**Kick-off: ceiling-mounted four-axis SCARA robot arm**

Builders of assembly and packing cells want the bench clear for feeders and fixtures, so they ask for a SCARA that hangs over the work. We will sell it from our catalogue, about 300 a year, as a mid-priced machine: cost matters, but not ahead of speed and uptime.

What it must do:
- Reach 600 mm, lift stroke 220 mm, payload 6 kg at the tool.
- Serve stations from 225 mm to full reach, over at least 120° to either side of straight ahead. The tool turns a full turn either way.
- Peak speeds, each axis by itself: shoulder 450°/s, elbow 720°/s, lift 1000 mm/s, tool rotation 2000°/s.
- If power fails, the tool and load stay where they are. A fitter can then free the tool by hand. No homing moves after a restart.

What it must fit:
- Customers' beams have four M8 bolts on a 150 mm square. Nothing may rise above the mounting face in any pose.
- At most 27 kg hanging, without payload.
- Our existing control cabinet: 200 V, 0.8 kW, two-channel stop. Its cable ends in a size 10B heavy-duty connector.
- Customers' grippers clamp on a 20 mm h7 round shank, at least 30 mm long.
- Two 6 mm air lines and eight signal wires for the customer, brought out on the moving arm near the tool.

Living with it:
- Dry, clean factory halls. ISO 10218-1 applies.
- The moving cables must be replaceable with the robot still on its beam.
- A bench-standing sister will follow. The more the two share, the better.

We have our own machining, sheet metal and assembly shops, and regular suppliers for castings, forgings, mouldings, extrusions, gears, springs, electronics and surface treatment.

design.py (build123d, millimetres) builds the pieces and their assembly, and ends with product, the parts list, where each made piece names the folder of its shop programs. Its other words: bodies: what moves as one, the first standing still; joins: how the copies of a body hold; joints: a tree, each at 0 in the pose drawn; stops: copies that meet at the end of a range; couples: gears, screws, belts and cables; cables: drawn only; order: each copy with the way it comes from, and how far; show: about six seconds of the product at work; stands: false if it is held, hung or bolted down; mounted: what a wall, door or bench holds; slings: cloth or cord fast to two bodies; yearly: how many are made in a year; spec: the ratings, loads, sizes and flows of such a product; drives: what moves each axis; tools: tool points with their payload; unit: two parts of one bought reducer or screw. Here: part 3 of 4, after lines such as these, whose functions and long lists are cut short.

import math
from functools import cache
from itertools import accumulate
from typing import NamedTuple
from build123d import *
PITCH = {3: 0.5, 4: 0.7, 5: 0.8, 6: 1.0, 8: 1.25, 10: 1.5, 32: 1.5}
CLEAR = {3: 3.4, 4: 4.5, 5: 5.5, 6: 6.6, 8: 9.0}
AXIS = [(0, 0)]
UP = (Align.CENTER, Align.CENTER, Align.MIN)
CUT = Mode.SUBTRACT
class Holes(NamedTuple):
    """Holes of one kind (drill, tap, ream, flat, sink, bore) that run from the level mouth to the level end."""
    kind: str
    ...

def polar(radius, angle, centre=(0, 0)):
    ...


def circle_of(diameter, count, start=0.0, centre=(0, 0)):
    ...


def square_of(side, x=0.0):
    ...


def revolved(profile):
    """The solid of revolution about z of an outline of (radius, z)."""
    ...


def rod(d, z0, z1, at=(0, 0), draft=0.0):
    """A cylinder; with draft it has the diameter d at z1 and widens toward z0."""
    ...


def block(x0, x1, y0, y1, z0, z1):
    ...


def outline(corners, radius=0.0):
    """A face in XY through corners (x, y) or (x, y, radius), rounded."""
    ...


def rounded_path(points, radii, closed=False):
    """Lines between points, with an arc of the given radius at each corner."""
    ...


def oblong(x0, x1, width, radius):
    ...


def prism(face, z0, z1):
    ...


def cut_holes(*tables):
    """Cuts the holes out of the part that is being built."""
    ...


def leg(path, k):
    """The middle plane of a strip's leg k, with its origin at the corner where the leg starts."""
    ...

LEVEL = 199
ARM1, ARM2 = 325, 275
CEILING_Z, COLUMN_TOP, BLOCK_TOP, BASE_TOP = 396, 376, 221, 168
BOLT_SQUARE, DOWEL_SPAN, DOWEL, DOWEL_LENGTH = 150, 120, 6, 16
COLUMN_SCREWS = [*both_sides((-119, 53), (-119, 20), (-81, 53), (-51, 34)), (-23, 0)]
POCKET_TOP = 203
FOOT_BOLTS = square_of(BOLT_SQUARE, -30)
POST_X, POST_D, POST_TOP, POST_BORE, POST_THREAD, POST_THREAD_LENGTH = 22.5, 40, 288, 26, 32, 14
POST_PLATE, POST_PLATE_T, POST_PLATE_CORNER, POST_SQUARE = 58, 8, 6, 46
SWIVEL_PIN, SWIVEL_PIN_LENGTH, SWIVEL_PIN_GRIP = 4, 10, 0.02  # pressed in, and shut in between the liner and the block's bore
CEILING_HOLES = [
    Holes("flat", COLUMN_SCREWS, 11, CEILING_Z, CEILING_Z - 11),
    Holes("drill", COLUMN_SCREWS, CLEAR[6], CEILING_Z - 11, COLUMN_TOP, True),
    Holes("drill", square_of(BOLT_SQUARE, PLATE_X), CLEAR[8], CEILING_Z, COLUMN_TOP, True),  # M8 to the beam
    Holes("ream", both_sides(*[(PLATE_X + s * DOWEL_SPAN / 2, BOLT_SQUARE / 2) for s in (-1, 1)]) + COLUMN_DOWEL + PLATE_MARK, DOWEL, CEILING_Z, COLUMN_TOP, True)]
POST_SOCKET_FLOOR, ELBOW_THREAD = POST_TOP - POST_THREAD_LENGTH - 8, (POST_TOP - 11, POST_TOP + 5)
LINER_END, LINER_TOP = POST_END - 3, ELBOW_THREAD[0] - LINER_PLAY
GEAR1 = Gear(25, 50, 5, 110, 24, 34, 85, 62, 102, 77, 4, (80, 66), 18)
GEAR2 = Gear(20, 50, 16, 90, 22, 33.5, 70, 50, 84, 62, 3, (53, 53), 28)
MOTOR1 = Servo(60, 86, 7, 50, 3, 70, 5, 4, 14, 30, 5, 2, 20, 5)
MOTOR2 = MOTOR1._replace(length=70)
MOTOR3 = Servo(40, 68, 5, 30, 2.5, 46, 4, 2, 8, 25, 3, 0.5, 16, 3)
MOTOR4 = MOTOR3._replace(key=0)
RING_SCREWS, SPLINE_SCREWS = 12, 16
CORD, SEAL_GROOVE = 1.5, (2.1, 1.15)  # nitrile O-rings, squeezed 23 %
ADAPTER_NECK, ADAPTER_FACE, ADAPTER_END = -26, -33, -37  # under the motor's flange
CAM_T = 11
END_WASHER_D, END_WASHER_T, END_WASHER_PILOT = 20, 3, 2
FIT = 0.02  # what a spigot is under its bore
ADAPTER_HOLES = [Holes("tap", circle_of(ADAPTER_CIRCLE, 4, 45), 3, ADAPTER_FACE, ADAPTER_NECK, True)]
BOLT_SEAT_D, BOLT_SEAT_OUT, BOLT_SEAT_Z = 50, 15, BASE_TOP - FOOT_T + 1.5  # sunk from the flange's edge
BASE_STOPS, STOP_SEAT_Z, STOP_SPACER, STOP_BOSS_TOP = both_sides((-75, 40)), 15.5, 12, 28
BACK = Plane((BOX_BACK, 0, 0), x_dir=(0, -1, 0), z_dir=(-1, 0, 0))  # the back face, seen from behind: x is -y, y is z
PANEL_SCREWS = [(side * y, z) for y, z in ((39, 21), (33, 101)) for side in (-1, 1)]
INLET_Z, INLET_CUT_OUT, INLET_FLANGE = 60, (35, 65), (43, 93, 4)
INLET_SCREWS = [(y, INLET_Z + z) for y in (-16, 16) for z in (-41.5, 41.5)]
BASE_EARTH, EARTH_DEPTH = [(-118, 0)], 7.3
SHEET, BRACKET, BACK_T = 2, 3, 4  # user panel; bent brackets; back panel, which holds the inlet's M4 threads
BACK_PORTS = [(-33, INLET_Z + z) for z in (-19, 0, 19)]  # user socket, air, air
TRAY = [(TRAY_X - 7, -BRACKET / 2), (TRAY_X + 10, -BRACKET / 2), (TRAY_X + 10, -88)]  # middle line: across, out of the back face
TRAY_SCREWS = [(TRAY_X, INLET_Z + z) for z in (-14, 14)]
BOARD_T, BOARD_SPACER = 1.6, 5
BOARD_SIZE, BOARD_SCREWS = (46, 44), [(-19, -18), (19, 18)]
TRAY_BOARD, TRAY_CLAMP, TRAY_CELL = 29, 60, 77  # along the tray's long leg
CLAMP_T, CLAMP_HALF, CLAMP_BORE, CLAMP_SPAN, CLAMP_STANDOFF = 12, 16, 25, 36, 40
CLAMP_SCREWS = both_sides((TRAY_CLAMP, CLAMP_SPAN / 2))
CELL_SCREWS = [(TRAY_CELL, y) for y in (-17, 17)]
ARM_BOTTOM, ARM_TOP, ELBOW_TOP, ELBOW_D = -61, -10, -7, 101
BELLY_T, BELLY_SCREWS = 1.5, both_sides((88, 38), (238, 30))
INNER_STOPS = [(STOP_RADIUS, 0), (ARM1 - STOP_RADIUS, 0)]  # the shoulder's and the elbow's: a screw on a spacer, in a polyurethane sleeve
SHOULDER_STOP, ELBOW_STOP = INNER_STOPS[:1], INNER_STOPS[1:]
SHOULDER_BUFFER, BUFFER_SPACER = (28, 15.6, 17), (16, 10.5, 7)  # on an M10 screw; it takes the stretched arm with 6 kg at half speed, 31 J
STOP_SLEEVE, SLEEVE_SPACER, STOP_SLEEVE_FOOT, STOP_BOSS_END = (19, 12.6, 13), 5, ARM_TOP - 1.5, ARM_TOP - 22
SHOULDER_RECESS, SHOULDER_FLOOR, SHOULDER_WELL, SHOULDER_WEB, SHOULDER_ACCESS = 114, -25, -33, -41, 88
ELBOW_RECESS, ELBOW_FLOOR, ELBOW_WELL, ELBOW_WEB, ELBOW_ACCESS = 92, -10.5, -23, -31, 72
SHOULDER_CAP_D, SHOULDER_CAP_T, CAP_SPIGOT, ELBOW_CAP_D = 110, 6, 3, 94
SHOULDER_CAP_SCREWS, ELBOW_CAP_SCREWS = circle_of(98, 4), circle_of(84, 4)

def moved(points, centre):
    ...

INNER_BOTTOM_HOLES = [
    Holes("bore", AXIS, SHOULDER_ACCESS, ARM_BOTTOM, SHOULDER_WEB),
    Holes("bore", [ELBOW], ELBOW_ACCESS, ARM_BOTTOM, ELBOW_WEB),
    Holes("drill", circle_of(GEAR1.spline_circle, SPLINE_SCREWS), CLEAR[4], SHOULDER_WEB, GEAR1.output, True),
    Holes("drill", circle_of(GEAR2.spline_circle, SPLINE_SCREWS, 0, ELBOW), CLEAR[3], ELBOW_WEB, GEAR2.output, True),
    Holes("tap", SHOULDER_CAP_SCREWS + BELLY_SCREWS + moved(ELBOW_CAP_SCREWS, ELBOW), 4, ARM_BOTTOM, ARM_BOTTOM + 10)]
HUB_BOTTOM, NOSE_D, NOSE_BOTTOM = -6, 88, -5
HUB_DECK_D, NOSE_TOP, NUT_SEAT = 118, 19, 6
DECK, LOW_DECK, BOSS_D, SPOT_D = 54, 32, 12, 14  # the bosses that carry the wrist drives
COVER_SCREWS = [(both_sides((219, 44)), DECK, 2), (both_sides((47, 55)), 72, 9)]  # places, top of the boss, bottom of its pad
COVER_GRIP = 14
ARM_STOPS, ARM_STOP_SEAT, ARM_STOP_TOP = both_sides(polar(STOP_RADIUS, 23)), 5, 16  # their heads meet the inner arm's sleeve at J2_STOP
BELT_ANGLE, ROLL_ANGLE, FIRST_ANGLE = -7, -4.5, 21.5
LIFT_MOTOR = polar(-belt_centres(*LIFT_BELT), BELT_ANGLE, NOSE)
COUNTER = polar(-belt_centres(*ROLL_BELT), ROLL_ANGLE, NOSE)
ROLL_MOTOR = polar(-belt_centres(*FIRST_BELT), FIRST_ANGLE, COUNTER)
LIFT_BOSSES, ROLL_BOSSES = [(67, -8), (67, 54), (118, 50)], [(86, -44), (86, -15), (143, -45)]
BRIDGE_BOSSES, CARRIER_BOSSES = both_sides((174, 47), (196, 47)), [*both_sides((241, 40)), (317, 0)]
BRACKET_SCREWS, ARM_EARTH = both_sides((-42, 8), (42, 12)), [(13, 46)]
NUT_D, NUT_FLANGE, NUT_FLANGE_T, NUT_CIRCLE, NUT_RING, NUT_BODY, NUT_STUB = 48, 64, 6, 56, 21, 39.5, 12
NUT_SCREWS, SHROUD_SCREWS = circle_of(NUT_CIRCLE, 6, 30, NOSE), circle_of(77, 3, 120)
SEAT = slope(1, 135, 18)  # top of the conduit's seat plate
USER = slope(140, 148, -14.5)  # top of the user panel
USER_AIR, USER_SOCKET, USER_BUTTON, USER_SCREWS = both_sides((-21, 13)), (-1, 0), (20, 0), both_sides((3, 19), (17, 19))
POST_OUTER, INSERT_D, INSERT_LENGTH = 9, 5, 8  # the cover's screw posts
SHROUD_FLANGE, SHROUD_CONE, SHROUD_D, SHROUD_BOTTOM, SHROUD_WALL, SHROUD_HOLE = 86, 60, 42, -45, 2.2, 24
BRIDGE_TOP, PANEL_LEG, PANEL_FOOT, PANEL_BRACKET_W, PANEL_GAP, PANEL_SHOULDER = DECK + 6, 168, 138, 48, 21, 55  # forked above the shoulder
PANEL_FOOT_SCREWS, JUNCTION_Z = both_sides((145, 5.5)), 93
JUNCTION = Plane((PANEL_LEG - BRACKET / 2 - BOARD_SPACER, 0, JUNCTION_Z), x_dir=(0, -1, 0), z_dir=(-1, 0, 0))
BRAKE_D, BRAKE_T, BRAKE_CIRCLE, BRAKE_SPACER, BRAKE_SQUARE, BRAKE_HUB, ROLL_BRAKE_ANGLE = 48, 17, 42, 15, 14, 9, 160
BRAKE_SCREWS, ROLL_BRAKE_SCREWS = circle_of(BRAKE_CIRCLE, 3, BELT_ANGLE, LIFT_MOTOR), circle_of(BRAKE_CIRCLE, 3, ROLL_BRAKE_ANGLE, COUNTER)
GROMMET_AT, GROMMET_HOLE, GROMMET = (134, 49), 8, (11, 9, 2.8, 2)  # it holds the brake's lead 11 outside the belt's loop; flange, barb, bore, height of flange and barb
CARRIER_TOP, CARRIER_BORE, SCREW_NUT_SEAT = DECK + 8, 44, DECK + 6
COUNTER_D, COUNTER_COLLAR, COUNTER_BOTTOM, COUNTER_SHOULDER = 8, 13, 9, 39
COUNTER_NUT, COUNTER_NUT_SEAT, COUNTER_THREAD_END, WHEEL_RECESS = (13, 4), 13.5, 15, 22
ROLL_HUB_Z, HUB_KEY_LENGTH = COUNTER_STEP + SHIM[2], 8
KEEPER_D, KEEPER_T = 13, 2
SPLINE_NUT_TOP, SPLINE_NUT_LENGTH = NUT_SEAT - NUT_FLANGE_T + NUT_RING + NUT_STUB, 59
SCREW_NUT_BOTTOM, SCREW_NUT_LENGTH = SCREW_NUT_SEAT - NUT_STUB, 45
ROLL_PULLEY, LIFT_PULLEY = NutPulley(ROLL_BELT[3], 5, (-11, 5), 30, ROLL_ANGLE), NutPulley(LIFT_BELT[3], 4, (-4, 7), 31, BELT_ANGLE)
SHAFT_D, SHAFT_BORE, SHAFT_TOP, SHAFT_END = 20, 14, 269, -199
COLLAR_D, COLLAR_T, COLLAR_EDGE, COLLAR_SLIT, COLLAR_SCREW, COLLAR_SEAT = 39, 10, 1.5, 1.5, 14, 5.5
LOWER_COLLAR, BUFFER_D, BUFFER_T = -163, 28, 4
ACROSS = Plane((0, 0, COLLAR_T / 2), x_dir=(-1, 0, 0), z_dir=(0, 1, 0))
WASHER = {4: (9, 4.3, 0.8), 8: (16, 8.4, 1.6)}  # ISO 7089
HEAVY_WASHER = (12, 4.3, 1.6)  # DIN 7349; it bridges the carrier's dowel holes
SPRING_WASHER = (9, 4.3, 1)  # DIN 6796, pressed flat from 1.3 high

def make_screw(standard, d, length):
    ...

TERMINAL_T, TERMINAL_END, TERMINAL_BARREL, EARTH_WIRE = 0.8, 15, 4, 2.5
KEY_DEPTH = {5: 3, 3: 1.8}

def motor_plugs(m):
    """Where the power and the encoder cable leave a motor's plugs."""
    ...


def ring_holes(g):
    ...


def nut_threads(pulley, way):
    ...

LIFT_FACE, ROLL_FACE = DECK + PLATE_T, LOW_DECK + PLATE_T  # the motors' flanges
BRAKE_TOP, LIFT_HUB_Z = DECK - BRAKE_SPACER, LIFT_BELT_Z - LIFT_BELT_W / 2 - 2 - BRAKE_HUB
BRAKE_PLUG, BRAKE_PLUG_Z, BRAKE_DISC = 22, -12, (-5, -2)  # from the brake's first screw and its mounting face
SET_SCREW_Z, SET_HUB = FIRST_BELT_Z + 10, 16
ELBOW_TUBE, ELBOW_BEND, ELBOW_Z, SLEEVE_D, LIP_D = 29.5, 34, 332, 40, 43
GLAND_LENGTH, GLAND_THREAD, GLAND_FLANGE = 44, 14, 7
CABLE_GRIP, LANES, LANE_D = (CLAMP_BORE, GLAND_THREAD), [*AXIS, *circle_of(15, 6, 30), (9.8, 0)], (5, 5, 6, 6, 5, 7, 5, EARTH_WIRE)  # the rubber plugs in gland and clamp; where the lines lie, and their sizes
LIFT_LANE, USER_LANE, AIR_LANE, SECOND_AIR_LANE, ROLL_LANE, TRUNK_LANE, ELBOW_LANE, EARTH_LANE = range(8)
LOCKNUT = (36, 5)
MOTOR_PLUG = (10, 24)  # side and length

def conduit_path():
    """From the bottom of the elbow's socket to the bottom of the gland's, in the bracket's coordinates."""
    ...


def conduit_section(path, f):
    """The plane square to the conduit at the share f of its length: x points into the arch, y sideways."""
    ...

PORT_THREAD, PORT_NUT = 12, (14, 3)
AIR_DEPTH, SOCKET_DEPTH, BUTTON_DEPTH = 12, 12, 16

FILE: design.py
def make_button_lens():
    with BuildPart() as lens:
        add(revolved([(0, 7), (7, 7), (7, 11), (5.8, 12.5), (0, 13)]))
    return lens.part


INLET_COLLAR, INLET_INSERT = (36, 73, 26), (27, 57, 12)
LEVER = [(3, 0.5), (24, 0.5), (25, 17), (29, 26), (33, 26), (35, 21), (42, 19), (47, 24), (32, 35), (15, 48), (7, 48), (7, 42), (3, 34)]  # out from the panel, along it
LEVER_HALF, LEVER_T, LEVER_PIN = 23.5, 2, (13, 14, 6)


def lever_pins(half, d):
    out, along, _ = LEVER_PIN
    return [rod(d, -half, half).moved(Location((0, s * along, out), (0, 90, 0))) for s in (1, -1)]


def make_inlet_housing():
    w, h, t = INLET_FLANGE
    with BuildPart() as housing:
        add([prism(oblong(-w / 2, w / 2, h, 4), 0, t), prism(oblong(-INLET_COLLAR[0] / 2, INLET_COLLAR[0] / 2, INLET_COLLAR[1], 4), t, INLET_COLLAR[2]), *lever_pins(LEVER_HALF + 1, LEVER_PIN[2])])
        add([prism(oblong(-15, 15, INLET_CUT_OUT[1], 2), 10, INLET_COLLAR[2]), block(-INLET_INSERT[0] / 2, INLET_INSERT[0] / 2, -INLET_INSERT[1] / 2, INLET_INSERT[1] / 2, 0, 10)], mode=CUT)
        cut_holes(Holes("drill", moved(INLET_SCREWS, (0, -INLET_Z)), CLEAR[4], t, 0, True))
    return housing.part


def make_inlet_insert():
    w, h, depth = INLET_INSERT
    with BuildPart() as insert:
        add(block(-w / 2, w / 2, -h / 2, h / 2, -depth, 14))
        add([rod(1.6, 14, 23, (4 * i - 10, 7 * j)) for i in range(6) for j in range(-3, 4)])
    return insert.part


@cache
def make_inlet_lever():
    with BuildPart() as lever:
        add([prism(outline([(y, z) for z, y in LEVER], 0.8), x, x + LEVER_T).moved(Plane.YZ.location) for x in (-LEVER_HALF, LEVER_HALF - LEVER_T)])
        add(prism(outline([(1 - LEVER_HALF, 45.5), (LEVER_HALF - 1, 45.5), (LEVER_HALF - 1, 47.5), (12, 53, 14), (-12, 53, 14), (1 - LEVER_HALF, 47.5)]), 9, 14))  # the thumb grip
        add(lever_pins(LEVER_HALF + 1, LEVER_PIN[2])[0], mode=CUT)
    return lever.part


# keyed board connectors, 2 mm pitch, drawn with their plugs in: reference, contacts, place on the board
BATTERY_SOCKETS = {"J1": (14, (-7, 13)), "J2": (6, (0, -12)), "J3": (12, (-2, 0)), "J4": (2, (-17, 0)), "J5": (2, (-17, -8))}
JUNCTION_SOCKETS = {"J1": (12, (2, -4)), "J2": (6, (12, 9)), "J3": (6, (-13, 12)), "J4": (6, (5, 17)), "J5": (2, (-10, -14)), "J6": (4, (-15, 3)), "J7": (2, (-13, -6))}
SOCKET_HEIGHT = 10


@cache
def make_board_socket(contacts):
    rows = 2 if contacts > 6 else 1
    long, wide = 2 * contacts / rows + 2, 4.5 * rows - 0.7 * (rows - 1)
    with BuildPart() as socket:
        Box(long, wide, 6, align=UP)
        Box(long - 1.4, wide - 1.4, SOCKET_HEIGHT, align=UP)
        add(block(-1, 1, 0, wide / 2, 6, SOCKET_HEIGHT - 1))  # the key
    return socket.part


CELL_D, CELL_LENGTH, HOLDER_T = 14.5, 25, 2


def make_cell_holder():
    with BuildPart() as holder:
        Box(CELL_D + 3, 42, HOLDER_T, align=UP)
        Box(CELL_D + 3, CELL_LENGTH + 2.5, 13, align=UP)
        add([rod(CELL_D, -CELL_LENGTH / 2, CELL_LENGTH / 2).moved(Location((0, 0, HOLDER_T + CELL_D / 2), (90, 0, 0)))], mode=CUT)
        cut_holes(Holes("drill", [(0, y) for _, y in CELL_SCREWS], CLEAR[3], HOLDER_T, 0, True))
    return holder.part


def make_cell():
    with BuildPart() as cell:
        Cylinder(CELL_D / 2, CELL_LENGTH, rotation=(90, 0, 0))
    return cell.part


# ---------------------------------------------------------------- where things stand
FRAME, FORE, QUILL = Pos(0, 0, LEVEL), Pos(ARM1, 0, LEVEL), Pos(ARM1 + ARM2, 0, LEVEL)
FLIP = Rot(180, 0, 0)
AT_BACK, AT_SEAT, AT_USER, AT_JUNCTION = FRAME * BACK.location, FORE * SEAT.location, FORE * USER.location, FORE * JUNCTION.location
AT_TRAY = AT_BACK * Pos(0, INLET_Z)
AT_INLET = AT_TRAY * Pos(0, 0, BACK_T)
AT_LEG = AT_TRAY * leg(TRAY, 1).location
AT_BATTERY = AT_LEG * Pos(TRAY_BOARD, 0, -BRACKET / 2 - BOARD_SPACER) * Rot(0, 180, 0)
AT_CELL = AT_LEG * Pos(TRAY_CELL, 0, -BRACKET / 2) * Rot(0, 180, 0)
AT_GEAR1, AT_GEAR2 = FRAME * Pos(0, 0, GEAR1.seat), FORE * Pos(0, 0, GEAR2.seat)
AT_MOTOR1, AT_MOTOR2 = FRAME * Pos(0, 0, GEAR1.motor_face) * Rot(0, 0, 180), FORE * Pos(0, 0, GEAR2.motor_face) * Rot(0, 0, -90)
AT_LIFT, AT_ROLL, AT_COUNTER = FORE * Pos(*LIFT_MOTOR), FORE * Pos(*ROLL_MOTOR), FORE * Pos(*COUNTER)
AT_MOTOR3, AT_MOTOR4 = AT_LIFT * Pos(0, 0, LIFT_FACE), AT_ROLL * Pos(0, 0, ROLL_FACE)
AT_ROLL_PULLEY = QUILL * Pos(0, 0, SPLINE_NUT_TOP) * Rot(0, 0, ROLL_ANGLE + 180 / ROLL_PULLEY.teeth)
AT_LIFT_PULLEY = QUILL * Pos(0, 0, SCREW_NUT_BOTTOM) * Rot(0, 0, BELT_ANGLE + 180 / LIFT_PULLEY.teeth) * FLIP
AT_COLLARS = [QUILL * Pos(0, 0, z) * Rot(0, 0, 20) for z in (LOWER_COLLAR, SHAFT_TOP - COLLAR_T)]
AT_SWIVEL = FRAME * Pos(POST_X, 0)
AT_EARTH = [FRAME * Pos(*BASE_EARTH[0], BASE_TOP), FORE * Pos(*ARM_EARTH[0], GEAR2.motor_face) * Rot(0, 0, 180)]
AT_BRAKES = [AT_LIFT * Pos(0, 0, BRAKE_TOP), AT_COUNTER * Pos(0, 0, BRIDGE_TOP) * FLIP]
BRAKE_TURNS = [Rot(0, 0, BELT_ANGLE), Rot(0, 0, -ROLL_BRAKE_ANGLE)]
AT_HUBS = [AT_LIFT * Pos(0, 0, LIFT_HUB_Z), AT_COUNTER * Pos(0, 0, ROLL_HUB_Z)]
AT_KEEPERS = [AT_HUBS[0] * Pos(0, 0, -KEEPER_T), AT_HUBS[1] * Pos(0, 0, BRAKE_HUB)]
AT_STOPS = [FRAME * Pos(*p, STOP_SLEEVE_FOOT) for p in INNER_STOPS]
AT_CLAMP = Plane((AT_LEG * Pos(TRAY_CLAMP, 0, -BRACKET / 2 - CLAMP_STANDOFF - CLAMP_HALF)).position, (0, 0, 1), (1, 0, 0)).location  # z along the harness, toward the post
AT_GRIP = AT_CLAMP * Rot(0, 0, 180)  # x is inward, as in the conduit
AT_PORTS = {"air": [*[AT_BACK * Pos(*p, BACK_T) for p in BACK_PORTS[1:]], *[AT_USER * Pos(*p) for p in USER_AIR]], "socket": [AT_BACK * Pos(*BACK_PORTS[0], BACK_T), AT_USER * Pos(*USER_SOCKET)], "button": [AT_USER * Pos(*USER_BUTTON)]}
BOARD_SOCKETS = [(contacts, board * Pos(*p, BOARD_T)) for board, sockets in ((AT_BATTERY, BATTERY_SOCKETS), (AT_JUNCTION, JUNCTION_SOCKETS)) for contacts, p in sockets.values()]


def down(frame, points, z):
    return [frame * Pos(*p, z) for p in points]


def up(frame, points, z):
    return [frame * Pos(*p, z) * FLIP for p in points]


def key_place(motor, m):
    return motor * Pos(m.shaft / 2 - KEY_DEPTH[m.key], 0, m.key_start - m.shaft_length)


def seal_places(frame, g):
    sunk = SEAL_GROOVE[1] / 2
    return [frame * Pos(0, 0, z) for z in (g.seat - sunk, g.output - sunk)]

SLOTTED = {"roll": down(FORE, ROLL_BOSSES, ROLL_FACE), "bridge": down(FORE, BRIDGE_BOSSES, BRIDGE_TOP), "lift": down(FORE, LIFT_BOSSES, LIFT_FACE), "panel": down(FORE, PANEL_FOOT_SCREWS, BRIDGE_TOP + BRACKET)}


def on_washers(name):
    return [at * Pos(0, 0, WASHER[4][2]) for at in SLOTTED[name]]


def slot_washers(name):
    owners = [owner for owner, places in SLOTTED.items() for _ in places]
    return [f"Slot washer-{k + 1}" for k, owner in enumerate(owners) if owner == name]


# Screws in metal are set with medium threadlocker; the earth screws go in dry, on bare faces, and conical spring washers keep them tight.
CAP, BUTTON, SUNK, GRUB = "ISO4762", "ISO7380", "ISO10642", "ISO4026"
SCREWS = {  # standard, thread, length, places
    "Ceiling plate screw": (CAP, 6, 20, down(FRAME, COLUMN_SCREWS, CEILING_HOLES[0].end)),
    "Column screw": (CAP, 6, 30, up(FRAME, COLUMN_SCREWS, POCKET_TOP)),
    "Post plate screw": (SUNK, 4, 16, down(FRAME, square_of(POST_SQUARE, POST_X), BLOCK_TOP - 0.02)),
    "Foot bolt": (CAP, 8, 25, up(FRAME, FOOT_BOLTS, BOLT_SEAT_Z - WASHER[8][2])),
    "Standoff screw": (SUNK, 4, 12, down(AT_LEG, CLAMP_SCREWS, BRACKET / 2 - 0.02)),
    "Clamp screw": (CAP, 4, 40, up(AT_LEG, CLAMP_SCREWS, -BRACKET / 2 - CLAMP_STANDOFF - 2 * CLAMP_HALF)),
    "Shoulder stop screw": (CAP, 8, 25, up(FRAME, BASE_STOPS, STOP_SEAT_Z - STOP_SPACER)),
    "Shoulder motor screw": (CAP, 5, 14, down(AT_MOTOR1, MOTOR1.holes(), MOTOR1.flange)),
    "Shoulder ring screw": (CAP, 4, 45, up(AT_GEAR1, ring_holes(GEAR1), -GEAR1.ring)),
    "Shoulder spline screw": (CAP, 4, 20, up(FRAME, INNER_BOTTOM_HOLES[2].at, SHOULDER_WEB)),
    "Shoulder cam screw": (CAP, 3, 16, up(AT_MOTOR1, ADAPTER_HOLES[0].at, ADAPTER_FACE - CAM_T)),
    "Elbow cam screw": (CAP, 3, 16, up(AT_MOTOR2, ADAPTER_HOLES[0].at, ADAPTER_FACE - CAM_T)),
    "Shaft end screw": (CAP, 5, 20, [up(motor, AXIS, ADAPTER_END - END_WASHER_T)[0] for motor in (AT_MOTOR1, AT_MOTOR2)]),
    "Back panel screw": (BUTTON, 4, 12, down(AT_BACK, PANEL_SCREWS, BACK_T)),
    "Inlet screw": (CAP, 4, 8, down(AT_BACK, INLET_SCREWS, BACK_T + INLET_FLANGE[2])),
    "Tray screw": (BUTTON, 3, 8, down(AT_BACK, TRAY_SCREWS, BACK_T)),
    "Cell holder screw": (CAP, 3, 5, down(AT_CELL, [(0, y) for _, y in CELL_SCREWS], HOLDER_T)),
    "Board screw": (CAP, 3, 10, down(AT_BATTERY, BOARD_SCREWS, BOARD_T) + down(AT_JUNCTION, BOARD_SCREWS, BOARD_T)),
    "Shoulder cap screw": (SUNK, 4, 12, up(FRAME, SHOULDER_CAP_SCREWS, ARM_BOTTOM - SHOULDER_CAP_T + 0.02)),
    "Belly screw": (CAP, 4, 10, up(FRAME, BELLY_SCREWS, ARM_BOTTOM - BELLY_T)),
    "Elbow cap screw": (BUTTON, 4, 10, up(FORE, ELBOW_CAP_SCREWS, ARM_BOTTOM - BELLY_T)),
    "Shoulder buffer screw": (CAP, 10, 25, down(FRAME, SHOULDER_STOP, STOP_SLEEVE_FOOT + BUFFER_SPACER[2])),
    "Stop sleeve screw": (CAP, 8, 20, down(FRAME, ELBOW_STOP, STOP_SLEEVE_FOOT + SLEEVE_SPACER)),
    "Elbow spline screw": (CAP, 3, 20, up(FRAME, INNER_BOTTOM_HOLES[3].at, ELBOW_WEB)),
    "Elbow ring screw": (CAP, 3, 30, up(AT_GEAR2, ring_holes(GEAR2), -GEAR2.ring)),
    "Elbow motor screw": (CAP, 5, 16, down(AT_MOTOR2, MOTOR2.holes(), MOTOR2.flange)),
    "Elbow stop screw": (CAP, 8, 12, up(FORE, ARM_STOPS, ARM_STOP_SEAT - WASHER[8][2])),
    "Spline nut screw": (CAP, 4, 16, up(FORE, NUT_SCREWS, NUT_SEAT - NUT_FLANGE_T)),
    "Screw nut screw": (CAP, 4, 12, down(FORE, NUT_SCREWS, SCREW_NUT_SEAT + NUT_FLANGE_T)),
    "Roll pulley screw": (BUTTON, 4, 12, down(AT_ROLL_PULLEY, ROLL_PULLEY.holes[0].at, ROLL_PULLEY.web)),
    "Lift pulley screw": (BUTTON, 4, 10, down(AT_LIFT_PULLEY, LIFT_PULLEY.holes[0].at, LIFT_PULLEY.web)),
    "Carrier screw": (CAP, 4, 20, down(FORE, CARRIER_BOSSES, CARRIER_TOP + HEAVY_WASHER[2])),
    "Roll plate screw": (CAP, 4, 12, on_washers("roll")),
    "Bridge screw": (CAP, 4, 16, on_washers("bridge")),
    "Lift plate screw": (CAP, 4, 12, on_washers("lift")),
    "Lift motor screw": (CAP, 4, 10, down(AT_MOTOR3, MOTOR3.holes(), MOTOR3.flange)),
    "Roll motor screw": (CAP, 4, 10, down(AT_MOTOR4, MOTOR4.holes(), MOTOR4.flange)),
    "Brake screw": (CAP, 3, 35, up(FORE, BRAKE_SCREWS, BRAKE_TOP - BRAKE_T)),
    "Roll brake screw": (CAP, 3, 22, down(FORE, ROLL_BRAKE_SCREWS, BRIDGE_TOP + BRAKE_T)),
    "Keeper screw": (BUTTON, 3, 10, [AT_KEEPERS[0] * FLIP, AT_KEEPERS[1] * Pos(0, 0, KEEPER_T)]),
    "Pulley set screw": (GRUB, 4, 4, [AT_ROLL * Location((0, 0, SET_SCREW_Z), (0, 0, a)) * Pos(MOTOR4.shaft / 2 + 4 - flat, 0) * Rot(0, 90, 0) for a, flat in ((0, 0.5), (-90, FIT / 2))]),
    "Conduit bracket screw": (CAP, 4, 10, down(FORE, BRACKET_SCREWS, GEAR2.motor_face + BRACKET)),
    "Panel bracket screw": (CAP, 4, 10, on_washers("panel")),
    "Earth screw": (CAP, 4, 8, [at * Pos(0, 0, TERMINAL_T + SPRING_WASHER[2]) for at in AT_EARTH]),
    "User panel screw": (CAP, 3, 5, down(AT_USER, USER_SCREWS, 0)),
    "Cover screw": (CAP, 4, 20, [place for at, top, _ in COVER_SCREWS for place in up(FORE, at, top - COVER_GRIP)]),
    "Shroud screw": (BUTTON, 3, 10, up(QUILL, SHROUD_SCREWS, NOSE_BOTTOM - SHROUD_WALL - 1)),
    "Collar screw": (CAP, 4, 16, [at * ACROSS.location * Pos(COLLAR_SCREW, 0, COLLAR_SEAT) for at in AT_COLLARS])}

BRIGHT_SCREWS = {"Post plate screw", "Foot bolt", "Shoulder stop screw", "Back panel screw", "Inlet screw", "Tray screw", "Shoulder cap screw", "Belly screw", "Elbow cap screw",
                 "User panel screw", "Shroud screw", "Collar screw"}


def screws(name):
    standard, d, length, places = SCREWS[name]
    return [place * make_screw(standard, d, length) for place in places]


def sockets(contacts):
    return [place * make_board_socket(n) for n, place in BOARD_SOCKETS if n == contacts]


# ---------------------------------------------------------------- harness
def spot(place, *point):
    return (place * Pos(*point)).position


def run(body, corners, d):
    """A cable's points and ways along straight runs through corners, bent at a little over three diameters."""
    edges = rounded_path(corners, [3.15 * d] * len(corners))
    return stations(body, [(e @ f, e % f) for e, f in [(edges[0], 0), *along(edges)]])


def along(edges):
    return [(e, f) for e in edges for f in ((0.5, 1) if e.geom_type == GeomType.CIRCLE and e.length > 5 else (1,)) if e.length > 0.5]


def stations(body, points):
    return [[body, [round(c, 3) for c in p], [round(c, 4) for c in way]] for p, way in points]


def cable(d, finish, *runs):
    return {"d": d, "finish": finish, "through": [point for points in runs for point in points]}


# The lines are held only by the rubber grips in the panel's clamp and in the gland, about 1010 apart. Shoulder and elbow at opposite ends twist them 274 degrees,
# 270 a metre, so they are torsion cables for 360 a metre, and they lie loose. 400 of that length is one turn over the shoulder's motor, which takes part of the twist by winding up.
COIL, COIL_LEADS, COIL_BEND = [(-37, 35, 120), (19, 31, 125), (39, -48, 125), (-80, -27, 125), (-10, 47, 147)], (33, 24), 35


@cache
def coil_sections():
    """Planes square to the bundle, from the clamp to the post's foot; their x turns evenly from the clamp's inward to the post's."""
    start, end = ([spot(place, 0, 0, z + more) for more in leads] for place, z, leads in ((AT_GRIP, CABLE_GRIP[1] / 2, (0, COIL_LEADS[0])), (AT_SWIVEL, LINER_END, (-COIL_LEADS[1], 0))))
    planes, run_so_far = [Plane(AT_GRIP * Pos(0, 0, CABLE_GRIP[1] / 2))], [0]
    for e, f in along(rounded_path([*start, *[spot(FRAME, *p) for p in COIL], *end], [COIL_BEND] * (len(COIL) + 4))):
        last, way = planes[-1], e % f
        half = (last.z_dir + way).normalized()
        run_so_far.append(run_so_far[-1] + (e @ f - last.origin).length)
        planes.append(Plane(e @ f, x_dir=last.x_dir - half * (2 * last.x_dir.dot(half)), z_dir=way))
    lay = math.degrees(math.atan2(planes[-1].x_dir.Y, planes[-1].x_dir.X))
    return [plane.location * Rot(0, 0, -lay * s / run_so_far[-1]) for plane, s in zip(planes, run_so_far)]


def behind_clamp(lane, lead):
    """A point lead behind the clamp in a line's lane, and the lane's middle in the clamp."""
    return [spot(AT_GRIP, *LANES[lane], z) for z in (-CABLE_GRIP[1] / 2 - lead, 0)]


def up_the_conduit(finish, lane, below, lead, above):
    """A line from the back panel through clamp, coil, post, elbow and conduit into the outer arm, in its lane (inward, sideways) of the bundle; it runs lead out of the gland."""
    (u, v), d, path = LANES[lane], LANE_D[lane], conduit_path()
    coil = [(spot(at, u, v, 0), Plane(at).z_dir) for at in coil_sections()]
    bend = [(spot(AT_SWIVEL, ELBOW_BEND - (ELBOW_BEND - u) * c, v, ELBOW_Z - ELBOW_BEND + (ELBOW_BEND - u) * s), Vector(s, 0, c)) for c, s in (polar(1, a) for a in (0, 45, 90))]
    arch = [(spot(FRAME * conduit_section(path, f).location, u, v, 0), path % f) for f in (0.05, 0.15, 0.25, 0.35, 0.45, 0.55, 0.65, 0.75, 0.85, 0.95)]
    gland = [spot(AT_SEAT, -u, v, z) for z in (2 - CABLE_GRIP[1], -CABLE_GRIP[1] - lead)]
    return cable(d, finish, run("frame", below, d), stations("frame", coil), stations("conduit swivel", bend + arch[:4]), stations("inner arm", arch[4:-1]), stations("gland swivel", arch[-1:]),
                 run("outer arm", [*gland, *above], d))


def board_plug(board, sockets, name, lead):
    """The top of a plug on a board, and a point lead over it."""
    return [spot(board, *sockets[name][1], BOARD_T + SOCKET_HEIGHT + rise) for rise in (0, lead)]


def motor_lead(motor, m, k, lead):
    """A point lead out from a motor's power (0) or encoder (1) plug, and the plug."""
    x, y, z = motor_plugs(m)[k]
    return [spot(motor, x + out, y, z) for out in (lead, 0)]


def port_lead(place, depth, lead):
    return [spot(place, 0, 0, -depth - more) for more in (lead, 0)]


def inlet_lead(across, high, lead):
    return [spot(AT_INLET, across, high, -INLET_INSERT[2] - more) for more in (0, lead)]


def earth_lead(k, lead):
    return [spot(AT_EARTH[k], TERMINAL_END + more, 0, TERMINAL_BARREL / 2) for more in (lead, 0)]


MOTOR_LINES, PLUG_LEAD = {ROLL_LANE: (-11, 15), LIFT_LANE: (-11, 0), ELBOW_LANE: (-11, -15)}, 3  # their terminals in the inlet


def motor_plug_place(lane):
    """An arm motor's in-line plug lies on the straight from the inlet to the clamp, its latch away from the board."""
    start, end = inlet_lead(*MOTOR_LINES[lane], PLUG_LEAD)[1], behind_clamp(lane, PLUG_LEAD)[0]
    way = (end - start).normalized()
    return Plane(start + way * PLUG_LEAD, x_dir=way.cross(Vector(0, 0, 1)), z_dir=-way).location


def harness():
    base, arm = lambda *p: spot(FRAME, *p), lambda *p: spot(FORE, *p)
    battery, junction = lambda name, lead: board_plug(AT_BATTERY, BATTERY_SOCKETS, name, lead), lambda name, lead: board_plug(AT_JUNCTION, JUNCTION_SOCKETS, name, lead)
    power, signal, air, earth, turned = "orange rubber", "green rubber", "blue plastic", "yellow rubber", AT_MOTOR4 * Rot(0, 0, 180)
    brake = lambda k, lead: [spot(AT_BRAKES[k] * BRAKE_TURNS[k] * Rot(0, 0, BRAKE_PLUG), BRAKE_D / 2 + 5 + out, 0, BRAKE_PLUG_Z) for out in (lead, 0)]
    mated = lambda lane, more: spot(motor_plug_place(lane), 0, 0, -MOTOR_PLUG[1] / 2 - more)
    motor = lambda lane: [mated(lane, 1), *behind_clamp(lane, PLUG_LEAD)]
    port = lambda place, depth, lane: [*port_lead(place, depth, 10)[::-1], *behind_clamp(lane, 10)]
    return [
        # The three leads from the back panel to the base lie in loops, which let the panel come 100 out.
        cable(EARTH_WIRE, earth, run("frame", [*inlet_lead(0, 25, 27), base(-92, -26, 99), base(-49, -40, 95), base(-64, -35, 181), *earth_lead(0, 18)], EARTH_WIRE)),
        cable(6, power, run("frame", [*inlet_lead(4, -25, 15), base(-95, -6, 33), base(-62, -7, 34), base(-49, -12, 71), base(-63, -33, 120), base(-108, -5, 112), *motor_lead(AT_MOTOR1, MOTOR1, 0, 25)], 6)),
        cable(4, signal, run("frame", [*battery("J2", 16), base(-95, -8, 53), base(-60, -14, 55), base(-49, -31, 90), base(-76, -33, 148), base(-77, -11, 116), *motor_lead(AT_MOTOR1, MOTOR1, 1, 23)], 4)),
        *[cable(5, power, run("frame", [*inlet_lead(*at, PLUG_LEAD), mated(lane, -1)], 5)) for lane, at in MOTOR_LINES.items()],
        cable(7, signal, run("frame", [inlet_lead(-2, 13, 0)[0], *battery("J1", 22.4)[::-1]], 7)),
        *[cable(1.2, colour, run("frame", [spot(AT_CELL, 0, side * 14, 10), spot(AT_CELL, 0, side * 19, 10), spot(AT_CELL, 0, side * 19, 20), *[p + Vector(side, 0, 0) for p in battery("J4", 7)[::-1]]], 1.2))
          for side, colour in ((1, "red rubber"), (-1, "black rubber"))],
        up_the_conduit(earth, EARTH_LANE, [*inlet_lead(-8, -26, 13), base(-107, 18, 40), *behind_clamp(EARTH_LANE, 4)], 8, [arm(-12, 38, 98), *earth_lead(1, 9)]),
        up_the_conduit(signal, TRUNK_LANE, [battery("J3", 0)[0], *behind_clamp(TRUNK_LANE, 22)], 14, [arm(45, -7, 101), arm(73, -2, 93), *junction("J1", 19)[::-1]]),
        up_the_conduit(power, ELBOW_LANE, motor(ELBOW_LANE), 16, [arm(8, -61, 102), *motor_lead(AT_MOTOR2, MOTOR2, 0, 16)]),
        up_the_conduit(power, ROLL_LANE, motor(ROLL_LANE), 11, [arm(42, -10, 110), arm(51, -17, 99), *motor_lead(turned, MOTOR4, 0, 16)]),
        up_the_conduit(power, LIFT_LANE, motor(LIFT_LANE), 16, [arm(42, 0, 105), arm(73, -4, 107), arm(132, -8, 110), *motor_lead(AT_MOTOR3, MOTOR3, 0, 18)]),
        up_the_conduit("grey rubber", USER_LANE, port(AT_PORTS["socket"][0], SOCKET_DEPTH, USER_LANE), 18, [arm(39, 7, 104), arm(65, 0, 114), *port_lead(AT_PORTS["socket"][1], SOCKET_DEPTH, 14)]),
        up_the_conduit(air, AIR_LANE, port(AT_PORTS["air"][0], AIR_DEPTH, AIR_LANE), 17, [arm(39, 14, 110), arm(62, -5, 130), arm(96, -3, 124), *port_lead(AT_PORTS["air"][3], AIR_DEPTH, 15)]),
        up_the_conduit(air, SECOND_AIR_LANE, port(AT_PORTS["air"][1], AIR_DEPTH, SECOND_AIR_LANE), 17, [arm(40, 5, 111), arm(66, -13, 124), *port_lead(AT_PORTS["air"][2], AIR_DEPTH, 15)]),
        cable(4, signal, run("outer arm", [*junction("J2", 8.6), arm(134, -28, 111), arm(60, -40, 110), arm(26, -55, 95), *motor_lead(AT_MOTOR2, MOTOR2, 1, 13.5)], 4)),
        cable(4, signal, run("outer arm", [*junction("J3", 9), *motor_lead(AT_MOTOR3, MOTOR3, 1, 7)], 4)),
        cable(4, signal, run("outer arm", [*junction("J4", 8), arm(122, -33, 121), arm(68, -34, 122), *motor_lead(turned, MOTOR4, 1, 13.5)], 4)),
        cable(3, "red rubber", run("outer arm", [*junction("J5", 12), arm(*GROMMET_AT, DECK + 20), arm(*GROMMET_AT, DECK - 26), *brake(0, 8)], 3)),
        cable(3, "red rubber", run("outer arm", [*junction("J7", 14), arm(138, 38, 78), *brake(1, 13)], 3)),
        cable(3, "red rubber", run("outer arm", [*junction("J6", 10), arm(139, 5, 112), *port_lead(AT_PORTS["button"][0], BUTTON_DEPTH, 9)], 3))]


# ---------------------------------------------------------------- product
def each(*names):
    """All copies of screws; (name, count) or a copy's own name for others."""
    return [copy for n in names for copy in ([f"{n[0]}-{k + 1}" for k in range(n[1])] if isinstance(n, tuple) else each((n, len(SCREWS[n][3]))) if n in SCREWS else [n if n[-1].isdigit() and "-" in n[-3:] else f"{n}-1"])]


def put(names, way, travel=60):
    return {"put": each(*names.split(", ")) if isinstance(names, str) else each(*names), "from": [round(v, 4) for v in way], "travel": travel}


def first(names):
    return {"put": each(*names.split(", "))}


def group(name, steps, way, travel):
    return [{"group": name, "steps": steps}, {"put": ["@" + name], "from": list(way), "travel": travel}]


def made(folder, material, finish, **more):
    return {"folder": folder, "material": material, "finish": finish, **more}


def bought(name, material, finish, grams, **more):
    return {"bought": name, "material": material, "finish": finish, "grams": grams, **more}


def thread(d, points, z0, z1, male=False, pitch=None):
    return [{"male": male, "d": d, "pitch": pitch or PITCH[d], "from": [*p, z0], "to": [*p, z1]} for p in points]


def motor_pieces(axis, m, rating, grams):
    name = f"AC servo motor {m.side} mm, 200 V, {rating}, with shaft seal and absolute encoder"
    tapped = {"threads": thread(m.end_screw, AXIS, -m.shaft_length, 2.5 * m.end_screw + 1 - m.shaft_length)} if m.key else {}
    return {f"{axis} motor stator": bought(name, "aluminium, iron and copper", "black paint", grams[0]), f"{axis} motor rotor": bought(name, "steel and magnets", "bright steel", grams[1], **tapped),
            f"{axis} encoder": bought(name, "PBT", "dark grey plastic", grams[2])}


def gear_pieces(axis, g, rated, grams):
    name = f"strain wave reducer, hat unit {g.size} with crossed roller bearing and Oldham coupling, {g.ratio} to 1, {rated} N m"
    return {f"{axis} flexspline": bought(name, "alloy steel", "grey steel", grams[0]), f"{axis} output bearing": bought(name, "bearing steel", "bright steel", grams[1]),
            f"{axis} circular spline": bought(name, "ductile iron", "grey steel", grams[2], threads=thread(g.screw, circle_of(g.spline_circle, SPLINE_SCREWS), -g.length, 10 - g.length)),
            f"{axis} wave generator": bought(name, "bearing steel", "bright steel", grams[3])}


def hinge(name, on, moves, place, z, span=None, **more):
    return {"name": name, "type": "hinge", "on": on, "moves": moves, "at": list(spot(place, 0, 0, z)), "axis": [0, 0, 1], **({"range": [-span, span]} if span else {}), **more}


def drive_steps(axis, k, motor):
    """A joint's motor, adapter and reducer go on the seat that is there."""
    gear = ", ".join(f"{axis} {part}" for part in ("flexspline", "output bearing", "circular spline", "wave generator"))
    return [put(f"Motor seal-{k}", ABOVE), put(f"{axis} motor stator, {axis} motor rotor, {axis} encoder", ABOVE, 120), put(f"{axis} motor screw", ABOVE, 110),
            {"put": [f"Motor key-{k}"], "path": [list(Plane(motor).x_dir * 5), [0, 0, -60]]}, put(f"Wave adapter-{k}", BELOW), put(f"End washer-{k}", BELOW), put(f"Shaft end screw-{k}", BELOW),
            *group(f"{axis.lower()} reducer", [first(gear), put(["Shoulder seat seal" if k == 1 else "Elbow seal-1"], ABOVE)], BELOW, 70), put(f"{axis} cam screw", BELOW)]


def belt(name):
    return {"put": each(name), "in_place": "wound"}


ABOVE, BELOW, BEHIND, AHEAD, LEFT, RIGHT = (0, 0, 1), (0, 0, -1), (-1, 0, 0), (1, 0, 0), (0, 1, 0), (0, -1, 0)
ALLOY, CAST, STEEL, MILD, THIN = "aluminium 6061-T6", "aluminium A356", "steel C45", "mild steel S235", "steel DC01"  # the castings are heat treated to T6 before machining
BLACK, WHITE = "#1c1d21 paint", "#e9eaee paint"
SCREW_UNIT, SPLINE_UNIT = "ball screw spline 20 x 20, 468 long, C5, with rotary ball screw nut", "rotary ball spline nut 20 with support bearing"
INLET, BRAKE = "power supply inlet, heavy-duty connector 10B, bulkhead housing with two levers, 42 contacts and earth, 250 V 10 A", "spring-applied brake 0.6 N m, 24 V 6 W, with square hub"
GLAND, RELEASE = "straight swivel conduit fitting M32, width 29", "push button 12 mm, momentary, 24 V 2 A, with red LED"
SOCKET_COUNT = {n: sum(c == n for c, _ in BOARD_SOCKETS) for n in (2, 4, 6, 12, 14)}
SOCKET_COPIES = [f"Socket {n} way-{sum(c == n for c, _ in BOARD_SOCKETS[:k + 1])}" for k, (n, _) in enumerate(BOARD_SOCKETS)]
BATTERY_SOCKET_COPIES, JUNCTION_SOCKET_COPIES = SOCKET_COPIES[:len(BATTERY_SOCKETS)], SOCKET_COPIES[len(BATTERY_SOCKETS):]

PIECES = {
    "Ceiling plate": made("ceiling_plate", ALLOY, BLACK), "Column": made("column", "aluminium 6063-T6", BLACK), "Lower block": made("lower_block", ALLOY, BLACK),
    "Post plate": made("post_plate", ALLOY, BLACK), "Conduit post": made("conduit_post", ALLOY, BLACK, threads=thread(POST_THREAD, AXIS, POST_TOP, POST_TOP - POST_THREAD_LENGTH)),
    "Base": made("base", CAST, WHITE), "Motor seat": made("motor_seat", ALLOY, "aluminium"),
    "Wave adapter": made("wave_adapter", STEEL, "blackened steel"), "End washer": made("end_washer", STEEL, "blackened steel"),
    "Back panel": made("back_panel", MILD, "zinc steel"), "Battery tray": made("battery_tray", MILD, "zinc steel"),
    "Battery board": made("battery_board", "FR4", "green plastic"), "Junction board": made("junction_board", "FR4", "green plastic"),
    "Inner arm": made("inner_arm", CAST, WHITE), "Shoulder cap": made("shoulder_cap", ALLOY, WHITE),
    "Elbow cap": made("elbow_cap", "aluminium 5052-H32", WHITE), "Belly plate": made("belly_plate", "aluminium 5052-H32", WHITE),
    "Outer arm": made("outer_arm", CAST, "black paint"), "Cover": made("cover", "PC-ABS V0", "#e9eaee plastic"), "Nut shroud": made("nut_shroud", ALLOY, WHITE),
    "Conduit bracket": made("conduit_bracket", MILD, "zinc steel"), "Conduit strut": made("conduit_strut", MILD, "zinc steel"), "Seat plate": made("seat_plate", THIN, "#2a2e38 paint"),
    "Panel bracket": made("panel_bracket", MILD, "zinc steel"), "User panel": made("user_panel", THIN, "#d4d5d9 paint"),
    "Lift motor plate": made("lift_motor_plate", MILD, "zinc steel"), "Roll motor plate": made("roll_motor_plate", MILD, "zinc steel"),
    "Countershaft bridge": made("countershaft_bridge", ALLOY, "aluminium"), "Nut carrier": made("nut_carrier", ALLOY, "aluminium"),
    "Countershaft": made("countershaft", STEEL, "blackened steel", threads=thread(COUNTER_D, AXIS, COUNTER_BOTTOM, COUNTER_THREAD_END, True)), "Outer spacer": made("outer_spacer", ALLOY, "aluminium"),
    "Keeper": made("keeper", THIN, "zinc steel"), "Roll pulley": made("roll_pulley", ALLOY, "aluminium"), "Lift pulley": made("lift_pulley", ALLOY, "aluminium"),
    "Stop cup": made("stop_cup", ALLOY, BLACK), "Stop collar": made("stop_collar", "stainless steel 303", "stainless steel"),
    "Post liner": made("post_liner", "acetal (POM)", "black plastic"), "Clamp half": made("clamp_half", "aluminium 5052-H32", "aluminium"),
    **motor_pieces("Shoulder", MOTOR1, "400 W, 1.27 N m", (800, 270, 80)), **motor_pieces("Elbow", MOTOR2, "200 W, 0.64 N m", (560, 190, 80)),
    **motor_pieces("Lift", MOTOR3, "100 W, 0.32 N m", (290, 80, 40)), **motor_pieces("Roll", MOTOR4, "100 W, 0.32 N m, shaft with flat", (290, 80, 40)),
    **gear_pieces("Shoulder", GEAR1, 39, (160, 420, 520, 170)), **gear_pieces("Elbow", GEAR2, 25, (110, 290, 310, 100)),
    "Shaft": bought(SCREW_UNIT, "bearing steel", "#8d8479 steel", 530),
    "Screw nut": bought(SCREW_UNIT, "bearing steel", "bright steel", 260, threads=thread(4, nut_threads(LIFT_PULLEY, 1), 0, 8)), "Screw nut bearing": bought(SCREW_UNIT, "bearing steel", "grey steel", 130),
    "Spline nut": bought(SPLINE_UNIT, "bearing steel", "bright steel", 220, threads=thread(4, nut_threads(ROLL_PULLEY, 1), 0, -8)), "Spline nut bearing": bought(SPLINE_UNIT, "bearing steel", "grey steel", 110),
    "Brake": bought(BRAKE, "steel and copper", "zinc steel", 150), "Brake disc": bought(BRAKE, "friction lining", "black", 6), "Brake hub": bought("square brake hub 14, bore 8 with keyway", "steel", "blackened steel", 10),
    "Lift belt": bought("timing belt GT3 3M, 9 wide, endless, 519 long", "rubber", "black rubber", 10, flexible=True),
    "Roll belt": bought("timing belt GT3 3M, 15 wide, endless, 300 long", "rubber", "black rubber", 11, flexible=True),
    "First belt": bought("timing belt GT3 2M, 9 wide, endless, 294 long", "rubber", "black rubber", 4, flexible=True),
    "Lift motor pulley": bought("timing pulley GT3 3M, 30 teeth, 9 mm belt, bore 8 with keyway", "aluminium 6061", "aluminium", 20),
    "Roll motor pulley": bought("timing pulley GT3 2M, 20 teeth, 9 mm belt, bore 8", "aluminium 6061", "aluminium", 6, threads=[
        {"male": False, "d": 4, "pitch": PITCH[4], "from": [*polar(MOTOR4.shaft / 2, a), SET_SCREW_Z], "to": [*polar(SET_HUB / 2, a), SET_SCREW_Z]} for a in (0, -90)]),
    "Counter pinion": bought("timing pulley GT3 3M, 18 teeth, 15 mm belt, bore 8 with keyway", "steel", "blackened steel", 20),
    "Counter wheel": bought("timing pulley GT3 2M, 90 teeth, 9 mm belt, bore 8 with keyway", "aluminium 6061", "aluminium", 69),
    "Counter bearing": {"bought": "BEARING 6900"}, "Dowel": {"bought": f"ISO2338 {DOWEL}x{DOWEL_LENGTH}"}, "Cover insert": {"bought": f"INSERT M4x{INSERT_LENGTH}"},
    "Motor key": bought("parallel key 5 x 5 x 20", "steel", "bright steel", 4), "Pulley key": bought("parallel key 3 x 3 x 16", "steel", "bright steel", 1),
    "Counter key": bought("parallel key DIN 6885 B, 3 x 3 x 20", "steel", "bright steel", 1.4), "Counter nut": {"bought": f"ISO4035 M{COUNTER_D}"},
    "Hub key": bought("parallel key 3 x 3 x 8", "steel", "bright steel", 0.5), "Hub shim": bought("shim ring 8 x 14 x 1 DIN 988", "steel", "bright steel", 0.8),
    "Carrier dowel": bought("dowel sleeve 6 x 4.2 x 10, ground", "steel", "bright steel", 1.1), "Carrier washer": bought("heavy washer DIN 7349, 4.3 x 12 x 1.6", "steel", "zinc steel", 1.2),
    "Snap ring": bought("round wire snap ring DIN 7993 A20, on a shaft 20, wire 2", "spring steel", "bright steel", 1.4),
    "Shoulder seat seal": {"bought": f"ORING {GEAR1.seals[0]}x{CORD}"}, "Shoulder output seal": {"bought": f"ORING {GEAR1.seals[1]}x{CORD}"}, "Elbow seal": {"bought": f"ORING {GEAR2.seals[0]}x{CORD}"},
    "Motor seal": {"bought": f"ORING {MOTOR1.pilot}x{CORD}"}, "Slot washer": {"bought": "ISO7089 M4"}, "Stop washer": {"bought": "ISO7089 M8"}, "Foot washer": {"bought": "ISO7089 M8"},
    "Earth terminal": bought("crimp ring terminal M4, 0.5-1.5 mm2", "copper", "tin", 0.7), "Earth washer": bought("conical spring washer DIN 6796, M4, 4.3 x 9 x 1", "spring steel", "zinc steel", 0.4),

    "Stop spacer": bought("spacer sleeve 13 x 8.4 x 12", "steel", "zinc steel", 7), "Brake spacer": bought("spacer sleeve 5.5 x 3.2 x 15", "steel", "zinc steel", 2), "Board spacer": bought("spacer sleeve 5.5 x 3.2 x 5", "nylon", "white plastic", 0.1),
    "Buffer": bought("buffer ring 28 x 19.6 x 4, polyurethane rubber", "rubber", "dark grey rubber", 1.5), "Landing buffer": bought("buffer ring 28 x 21 x 10, polyurethane rubber", "rubber", "black rubber", 3.2),
    "Stop sleeve": bought("buffer sleeve 19 x 12.6 x 13, polyurethane rubber, 95 Shore A", "rubber", "#e9eaee rubber", 2.5), "Sleeve spacer": bought("spacer sleeve 13 x 8.4 x 5", "steel", "zinc steel", 3),
    "Shoulder buffer": bought("buffer sleeve 28 x 15.6 x 17, polyurethane rubber, 95 Shore A", "rubber", "#e9eaee rubber", 8.5), "Buffer spacer": bought("spacer sleeve 16 x 10.5 x 7", "steel", "zinc steel", 6),
    "Post bush": bought("flanged plain bush 32 x 36 x 16, flange 40, plastic", "acetal", "black plastic", 5.5), "Swivel pin": {"bought": f"ISO2338 {SWIVEL_PIN}x{SWIVEL_PIN_LENGTH}"},
    "Swivel elbow": bought("conduit elbow M32, width 29", "PA6", "black plastic", 54, threads=thread(POST_THREAD, AXIS, *ELBOW_THREAD, True)),
    "Elbow locknut": bought("locknut M32 x 1.5", "PA6-GF30", "black plastic", 2.2, threads=thread(POST_THREAD, AXIS, 0, -LOCKNUT[1])),
    "Conduit": bought("corrugated conduit, width 29, polyurethane, 405 long", "TPU", "black plastic", 64, flexible=True),
    "Standoff": {"bought": f"STANDOFF M4x{CLAMP_STANDOFF}"}, "Grommet": bought("slit push-in rubber grommet for an 8 mm hole, bore 3, 4 mm panel", "rubber", "black rubber", 0.5),
    "Motor plug": bought("keyed in-line plug and socket with latch, 4 way, 3 mm pitch, 250 V 8.5 A", "PA6", "white plastic", 3),
    "Gland nipple": bought(GLAND, "PA6", "black plastic", 13, threads=thread(POST_THREAD, AXIS, -GLAND_THREAD, 0, True)), "Gland socket": bought(GLAND, "PA6", "black plastic", 22),
    "Cable grip": bought("slit multiple sealing insert M32, eight holes, nitrile", "rubber", "black rubber", 5),
    "Gland nut": bought("cap nut M32 x 1.5, for a sealing insert", "brass", "nickel", 24, threads=thread(POST_THREAD, AXIS, 0, -LOCKNUT[1])),
    "Air fitting": bought("bulkhead push-in fitting M12, 6 mm tube, 10 bar", "brass", "nickel", 16, threads=thread(PORT_THREAD, AXIS, -AIR_DEPTH, 0, True, 1)),
    "User socket": bought("circular connector M12, 8 pins, panel, 30 V 2 A", "PA6", "black plastic", 9, threads=thread(PORT_THREAD, AXIS, -SOCKET_DEPTH, 0, True, 1)),
    "Release button": bought(RELEASE, "aluminium", "grey plastic", 8, threads=thread(PORT_THREAD, AXIS, -9, 0, True, 1)), "Button lens": bought(RELEASE, "PC", "#d0141a plastic", 1),
    "Panel nut": bought("panel nut M12 x 1", "brass", "nickel", 1.5, threads=thread(PORT_THREAD, AXIS, 0, -PORT_NUT[1], False, 1)),
    "Inlet housing": bought(INLET, "aluminium", "grey paint", 75), "Inlet insert": bought(INLET, "PC", "light grey plastic", 50), "Inlet lever": bought(INLET, "steel", "#9b9da3 zinc steel", 25),
    **{f"Socket {n} way": bought(f"keyed board connector with plug, 2 mm pitch, {n} way, 2 A", "PA6", "white plastic", 0.2 * n) for n in SOCKET_COUNT},
    "Cell holder": bought("battery holder 1/2 AA, with lead", "PP", "black plastic", 4), "Cell": bought("lithium thionyl chloride primary cell ER14250, 3.6 V", "steel", "purple plastic", 10),
    **{name: {"bought": f"{standard} M{d}x{length}", **({"finish": "zinc steel"} if name in BRIGHT_SCREWS else {})} for name, (standard, d, length, _) in SCREWS.items()}}

BODIES = {
    "frame": each("Ceiling plate"),
    "conduit swivel": each("Conduit post", "Post liner", "Swivel pin", "Swivel elbow", "Elbow locknut", "Conduit"),
    "shoulder rotor": each("Shoulder motor rotor", "Motor key-1", "Wave adapter-1", "End washer-1", "Shaft end screw-1", "Shoulder wave generator", "Shoulder cam screw"),
    "inner arm": each("Inner arm", "Shoulder circular spline", "Shoulder output seal", "Shoulder spline screw", "Shoulder cap", "Shoulder cap screw", "Belly plate", "Belly screw", "Shoulder buffer", "Buffer spacer", "Shoulder buffer screw",
                      "Stop sleeve", "Sleeve spacer", "Stop sleeve screw", "Elbow circular spline", "Elbow seal-2", "Elbow spline screw", "Elbow cap", "Elbow cap screw"),
    "elbow rotor": each("Elbow motor rotor", "Motor key-2", "Wave adapter-2", "End washer-2", "Shaft end screw-2", "Elbow wave generator", "Elbow cam screw"),
    "outer arm": each("Outer arm", "Elbow motor stator", "Elbow encoder", "Elbow motor screw", "Elbow flexspline", "Elbow output bearing", "Elbow ring screw", "Elbow seal-1", "Motor seal-2", "Elbow stop screw", ("Stop washer", 2),
                      ("Slot washer", 12), "Earth terminal-2", "Earth washer-2", "Earth screw-2", "Grommet",
                      "Spline nut bearing", "Spline nut screw", "Screw nut bearing", "Screw nut screw", "Stop cup", "Landing buffer", "Nut carrier", ("Carrier dowel", 2), ("Carrier washer", 3), "Carrier screw",
                      "Countershaft bridge", "Bridge screw", ("Counter bearing", 2), "Outer spacer",
                      "Lift motor plate", "Lift plate screw", "Lift motor stator", "Lift encoder", "Lift motor screw", ("Brake", 2), ("Brake spacer", 3), "Brake screw", "Roll brake screw",
                      "Roll motor plate", "Roll plate screw", "Roll motor stator", "Roll encoder", "Roll motor screw", "Lift belt", "Roll belt", "First belt",
                      "Conduit bracket", "Conduit strut", "Conduit bracket screw", "Seat plate", "Gland nipple", "Cable grip", "Gland nut", "Panel bracket", "Panel bracket screw", "User panel", "User panel screw",
                      "Air fitting-3", "Air fitting-4", "User socket-2", "Release button", "Button lens", "Panel nut-3", "Panel nut-4", "Panel nut-6", "Panel nut-7",
                      "Junction board", *JUNCTION_SOCKET_COPIES, "Board spacer-3", "Board spacer-4", "Board screw-3", "Board screw-4", "Cover", ("Cover insert", 4), "Cover screw", "Nut shroud", "Shroud screw"),
    "gland swivel": each("Gland socket"),
    "lift rotor": each("Lift motor rotor", "Pulley key-1", "Lift motor pulley", "Brake hub", "Brake disc", "Keeper-1", "Keeper screw-1"),
    "screw nut": each("Screw nut", "Lift pulley", "Lift pulley screw"),
    "roll rotor": each("Roll motor rotor", "Roll motor pulley", "Pulley set screw"),
    "countershaft": each("Countershaft", "Counter key", "Counter pinion", "Counter wheel", "Counter nut", "Hub shim", "Hub key", "Brake hub-2", "Brake disc-2", "Keeper-2", "Keeper screw-2"),
    "spline nut": each("Spline nut", "Roll pulley", "Roll pulley screw"),
    "shaft": each("Shaft", ("Stop collar", 2), "Collar screw", ("Buffer", 2), "Snap ring")}

ORDER = [
    first("Lower block"), put("Dowel-1", ABOVE), put("Column", ABOVE), put("Column screw", BELOW, 80),
    *group("swivel", [
        first("Post plate"), put("Post bush", ABOVE),
        *group("post", [first("Conduit post"), put("Post liner", ABOVE, 100), *group("elbow", [first("Swivel elbow"), put("Elbow locknut", BELOW)], ABOVE, 30)], ABOVE, 60),
        put("Swivel pin", AHEAD, 30)], ABOVE, 190),
    put("Post plate screw", ABOVE, 170), put("Dowel-2", ABOVE), put("Ceiling plate", ABOVE), put("Ceiling plate screw", ABOVE), put("Dowel-3, Dowel-4", BELOW),
    *group("base", [
        first("Base"), put("Earth terminal-1", ABOVE), put("Earth washer-1", ABOVE), put("Earth screw-1", ABOVE), put([("Stop spacer", 2)], BELOW), put("Shoulder stop screw", BELOW),
        *group("shoulder drive", [first("Motor seat"), *drive_steps("Shoulder", 1, AT_MOTOR1)], BELOW, 120), put("Shoulder ring screw", BELOW)], BELOW, 60),
    put([("Foot washer", 4)], BELOW, 170), put("Foot bolt", BELOW, 170),
    *group("arms", [
        first("Outer arm"), put([("Stop washer", 2)], BELOW), put("Elbow stop screw", BELOW), put([("Carrier dowel", 2)], ABOVE), *drive_steps("Elbow", 2, AT_MOTOR2), put("Elbow ring screw", BELOW),
        put("Earth terminal-2", ABOVE, 90), put("Earth washer-2", ABOVE, 90), put("Earth screw-2", ABOVE, 90),
        put("Spline nut, Spline nut bearing", BELOW, 70), put("Spline nut screw", BELOW), put("Roll pulley", ABOVE), put("Roll pulley screw", ABOVE),
        # The belts are endless: each is hung on its small pulley before that is closed in, and the next unit is lowered through the slack loop. They are then tightened along the slots.
        *group("roll motor", [first("Roll motor plate"), put("Roll motor stator, Roll motor rotor, Roll encoder", ABOVE), put("Roll motor screw", ABOVE, 80), put("Roll motor pulley", BELOW),
                              put("Pulley set screw-1", AHEAD), put("Pulley set screw-2", RIGHT), belt("First belt")], ABOVE, 80),
        *group("lift motor", [
            first("Lift motor plate"), put("Lift motor stator, Lift motor rotor, Lift encoder", ABOVE), put("Lift motor screw", ABOVE, 80), put("Pulley key-1", AHEAD), put("Lift motor pulley", BELOW), belt("Lift belt"),
            put("Brake hub-1", BELOW), put([("Brake spacer", 3)], BELOW), put("Brake-1, Brake disc-1", BELOW), put("Brake screw", BELOW), put("Keeper-1", BELOW), put("Keeper screw-1", BELOW),
            put("Grommet", ABOVE, 20)], ABOVE, 100),
        *group("countershaft", [
            first("Countershaft bridge"), put("Counter bearing-1", ABOVE), put("Outer spacer", ABOVE), put("Counter bearing-2", ABOVE), put("Countershaft", BELOW),
            put("Hub shim", ABOVE), put("Hub key", AHEAD), put("Brake hub-2", ABOVE), put("Keeper-2", ABOVE), put("Keeper screw-2", ABOVE), put("Brake-2, Brake disc-2", ABOVE), put("Roll brake screw", ABOVE),
            put("Counter key", AHEAD), put("Counter pinion", BELOW), belt("Roll belt"), put("Counter wheel", BELOW), put("Counter nut", BELOW)], ABOVE, 100),
        *group("ball screw", [first("Shaft, Screw nut, Screw nut bearing"), put("Nut carrier", BELOW, 280), put("Screw nut screw", ABOVE, 220), put("Stop cup", ABOVE, 200), put("Landing buffer", ABOVE, 200),
                              put("Lift pulley", BELOW, 280), put("Lift pulley screw", BELOW, 260)], ABOVE, 300),
        put([("Carrier washer", 3)], ABOVE, 220), put("Carrier screw", ABOVE, 220),
        *[step for name, screw in (("bridge", "Bridge screw"), ("roll", "Roll plate screw"), ("lift", "Lift plate screw")) for step in (put(slot_washers(name), ABOVE, 100), put(screw, ABOVE, 100))],
        # The harness comes as one unit with its gland and brackets: each ring is passed over the lines' short ends, and these are plugged once the unit stands in the arm.
        *group("harness", [
            first("Gland nipple, Gland socket"), put("Cable grip-1", -SEAT.z_dir), put("Seat plate", -SEAT.z_dir), put("Conduit bracket", -SEAT.z_dir), put("Conduit strut", -SEAT.z_dir),
            {"put": each("Gland nut"), "path": [list(-SEAT.z_dir * 8), [0, 0, -110]]}], ABOVE, 130),
        {"put": each("Conduit bracket screw")[:2], "path": [[0, 0, 70], [-40, 0, 0]]}, put(each("Conduit bracket screw")[2:], ABOVE, 130),
        *group("panel bracket", [
            first("Panel bracket"), put("Board spacer-3, Board spacer-4", BEHIND), *group("junction board", [first("Junction board"), put(JUNCTION_SOCKET_COPIES, BEHIND, 20)], BEHIND, 40),
            put("Board screw-3, Board screw-4", BEHIND)], ABOVE, 100), put(slot_washers("panel"), ABOVE, 100), put("Panel bracket screw", ABOVE, 100),
        *group("user panel", [first("User panel"), put("Air fitting-3, Air fitting-4, User socket-2", USER.z_dir), put("Release button, Button lens", USER.z_dir), put("Panel nut-3, Panel nut-4, Panel nut-6, Panel nut-7", -USER.z_dir)], USER.z_dir, 40),
        put("User panel screw", USER.z_dir),
        *group("inner arm", [first("Inner arm"), put("Elbow seal-2, Shoulder output seal", ABOVE), put("Buffer spacer, Sleeve spacer", ABOVE),
                             put("Shoulder buffer screw, Stop sleeve screw", ABOVE), put("Shoulder buffer, Stop sleeve", ABOVE)], BELOW, 60),
        put("Elbow spline screw", BELOW), put("Elbow cap, Belly plate", BELOW), put("Elbow cap screw, Belly screw", BELOW),
        # The cover is lowered over the harness's long ends, which are still free.
        *group("cover", [first("Cover"), put([("Cover insert", 4)], BELOW)], ABOVE, 240), put("Cover screw", BELOW, 90), put("Nut shroud", BELOW, 210), put("Shroud screw", BELOW),
        put("Buffer-1", BELOW), put("Buffer-2", ABOVE), put("Stop collar-1", BELOW), put("Stop collar-2", ABOVE),
        # The upper collar is slid down while its ring is snapped in, and is drawn up over it before it is tightened
        put("Snap ring", ABOVE, 20), put("Collar screw", Plane(AT_COLLARS[0]).y_dir)], BELOW, 120),
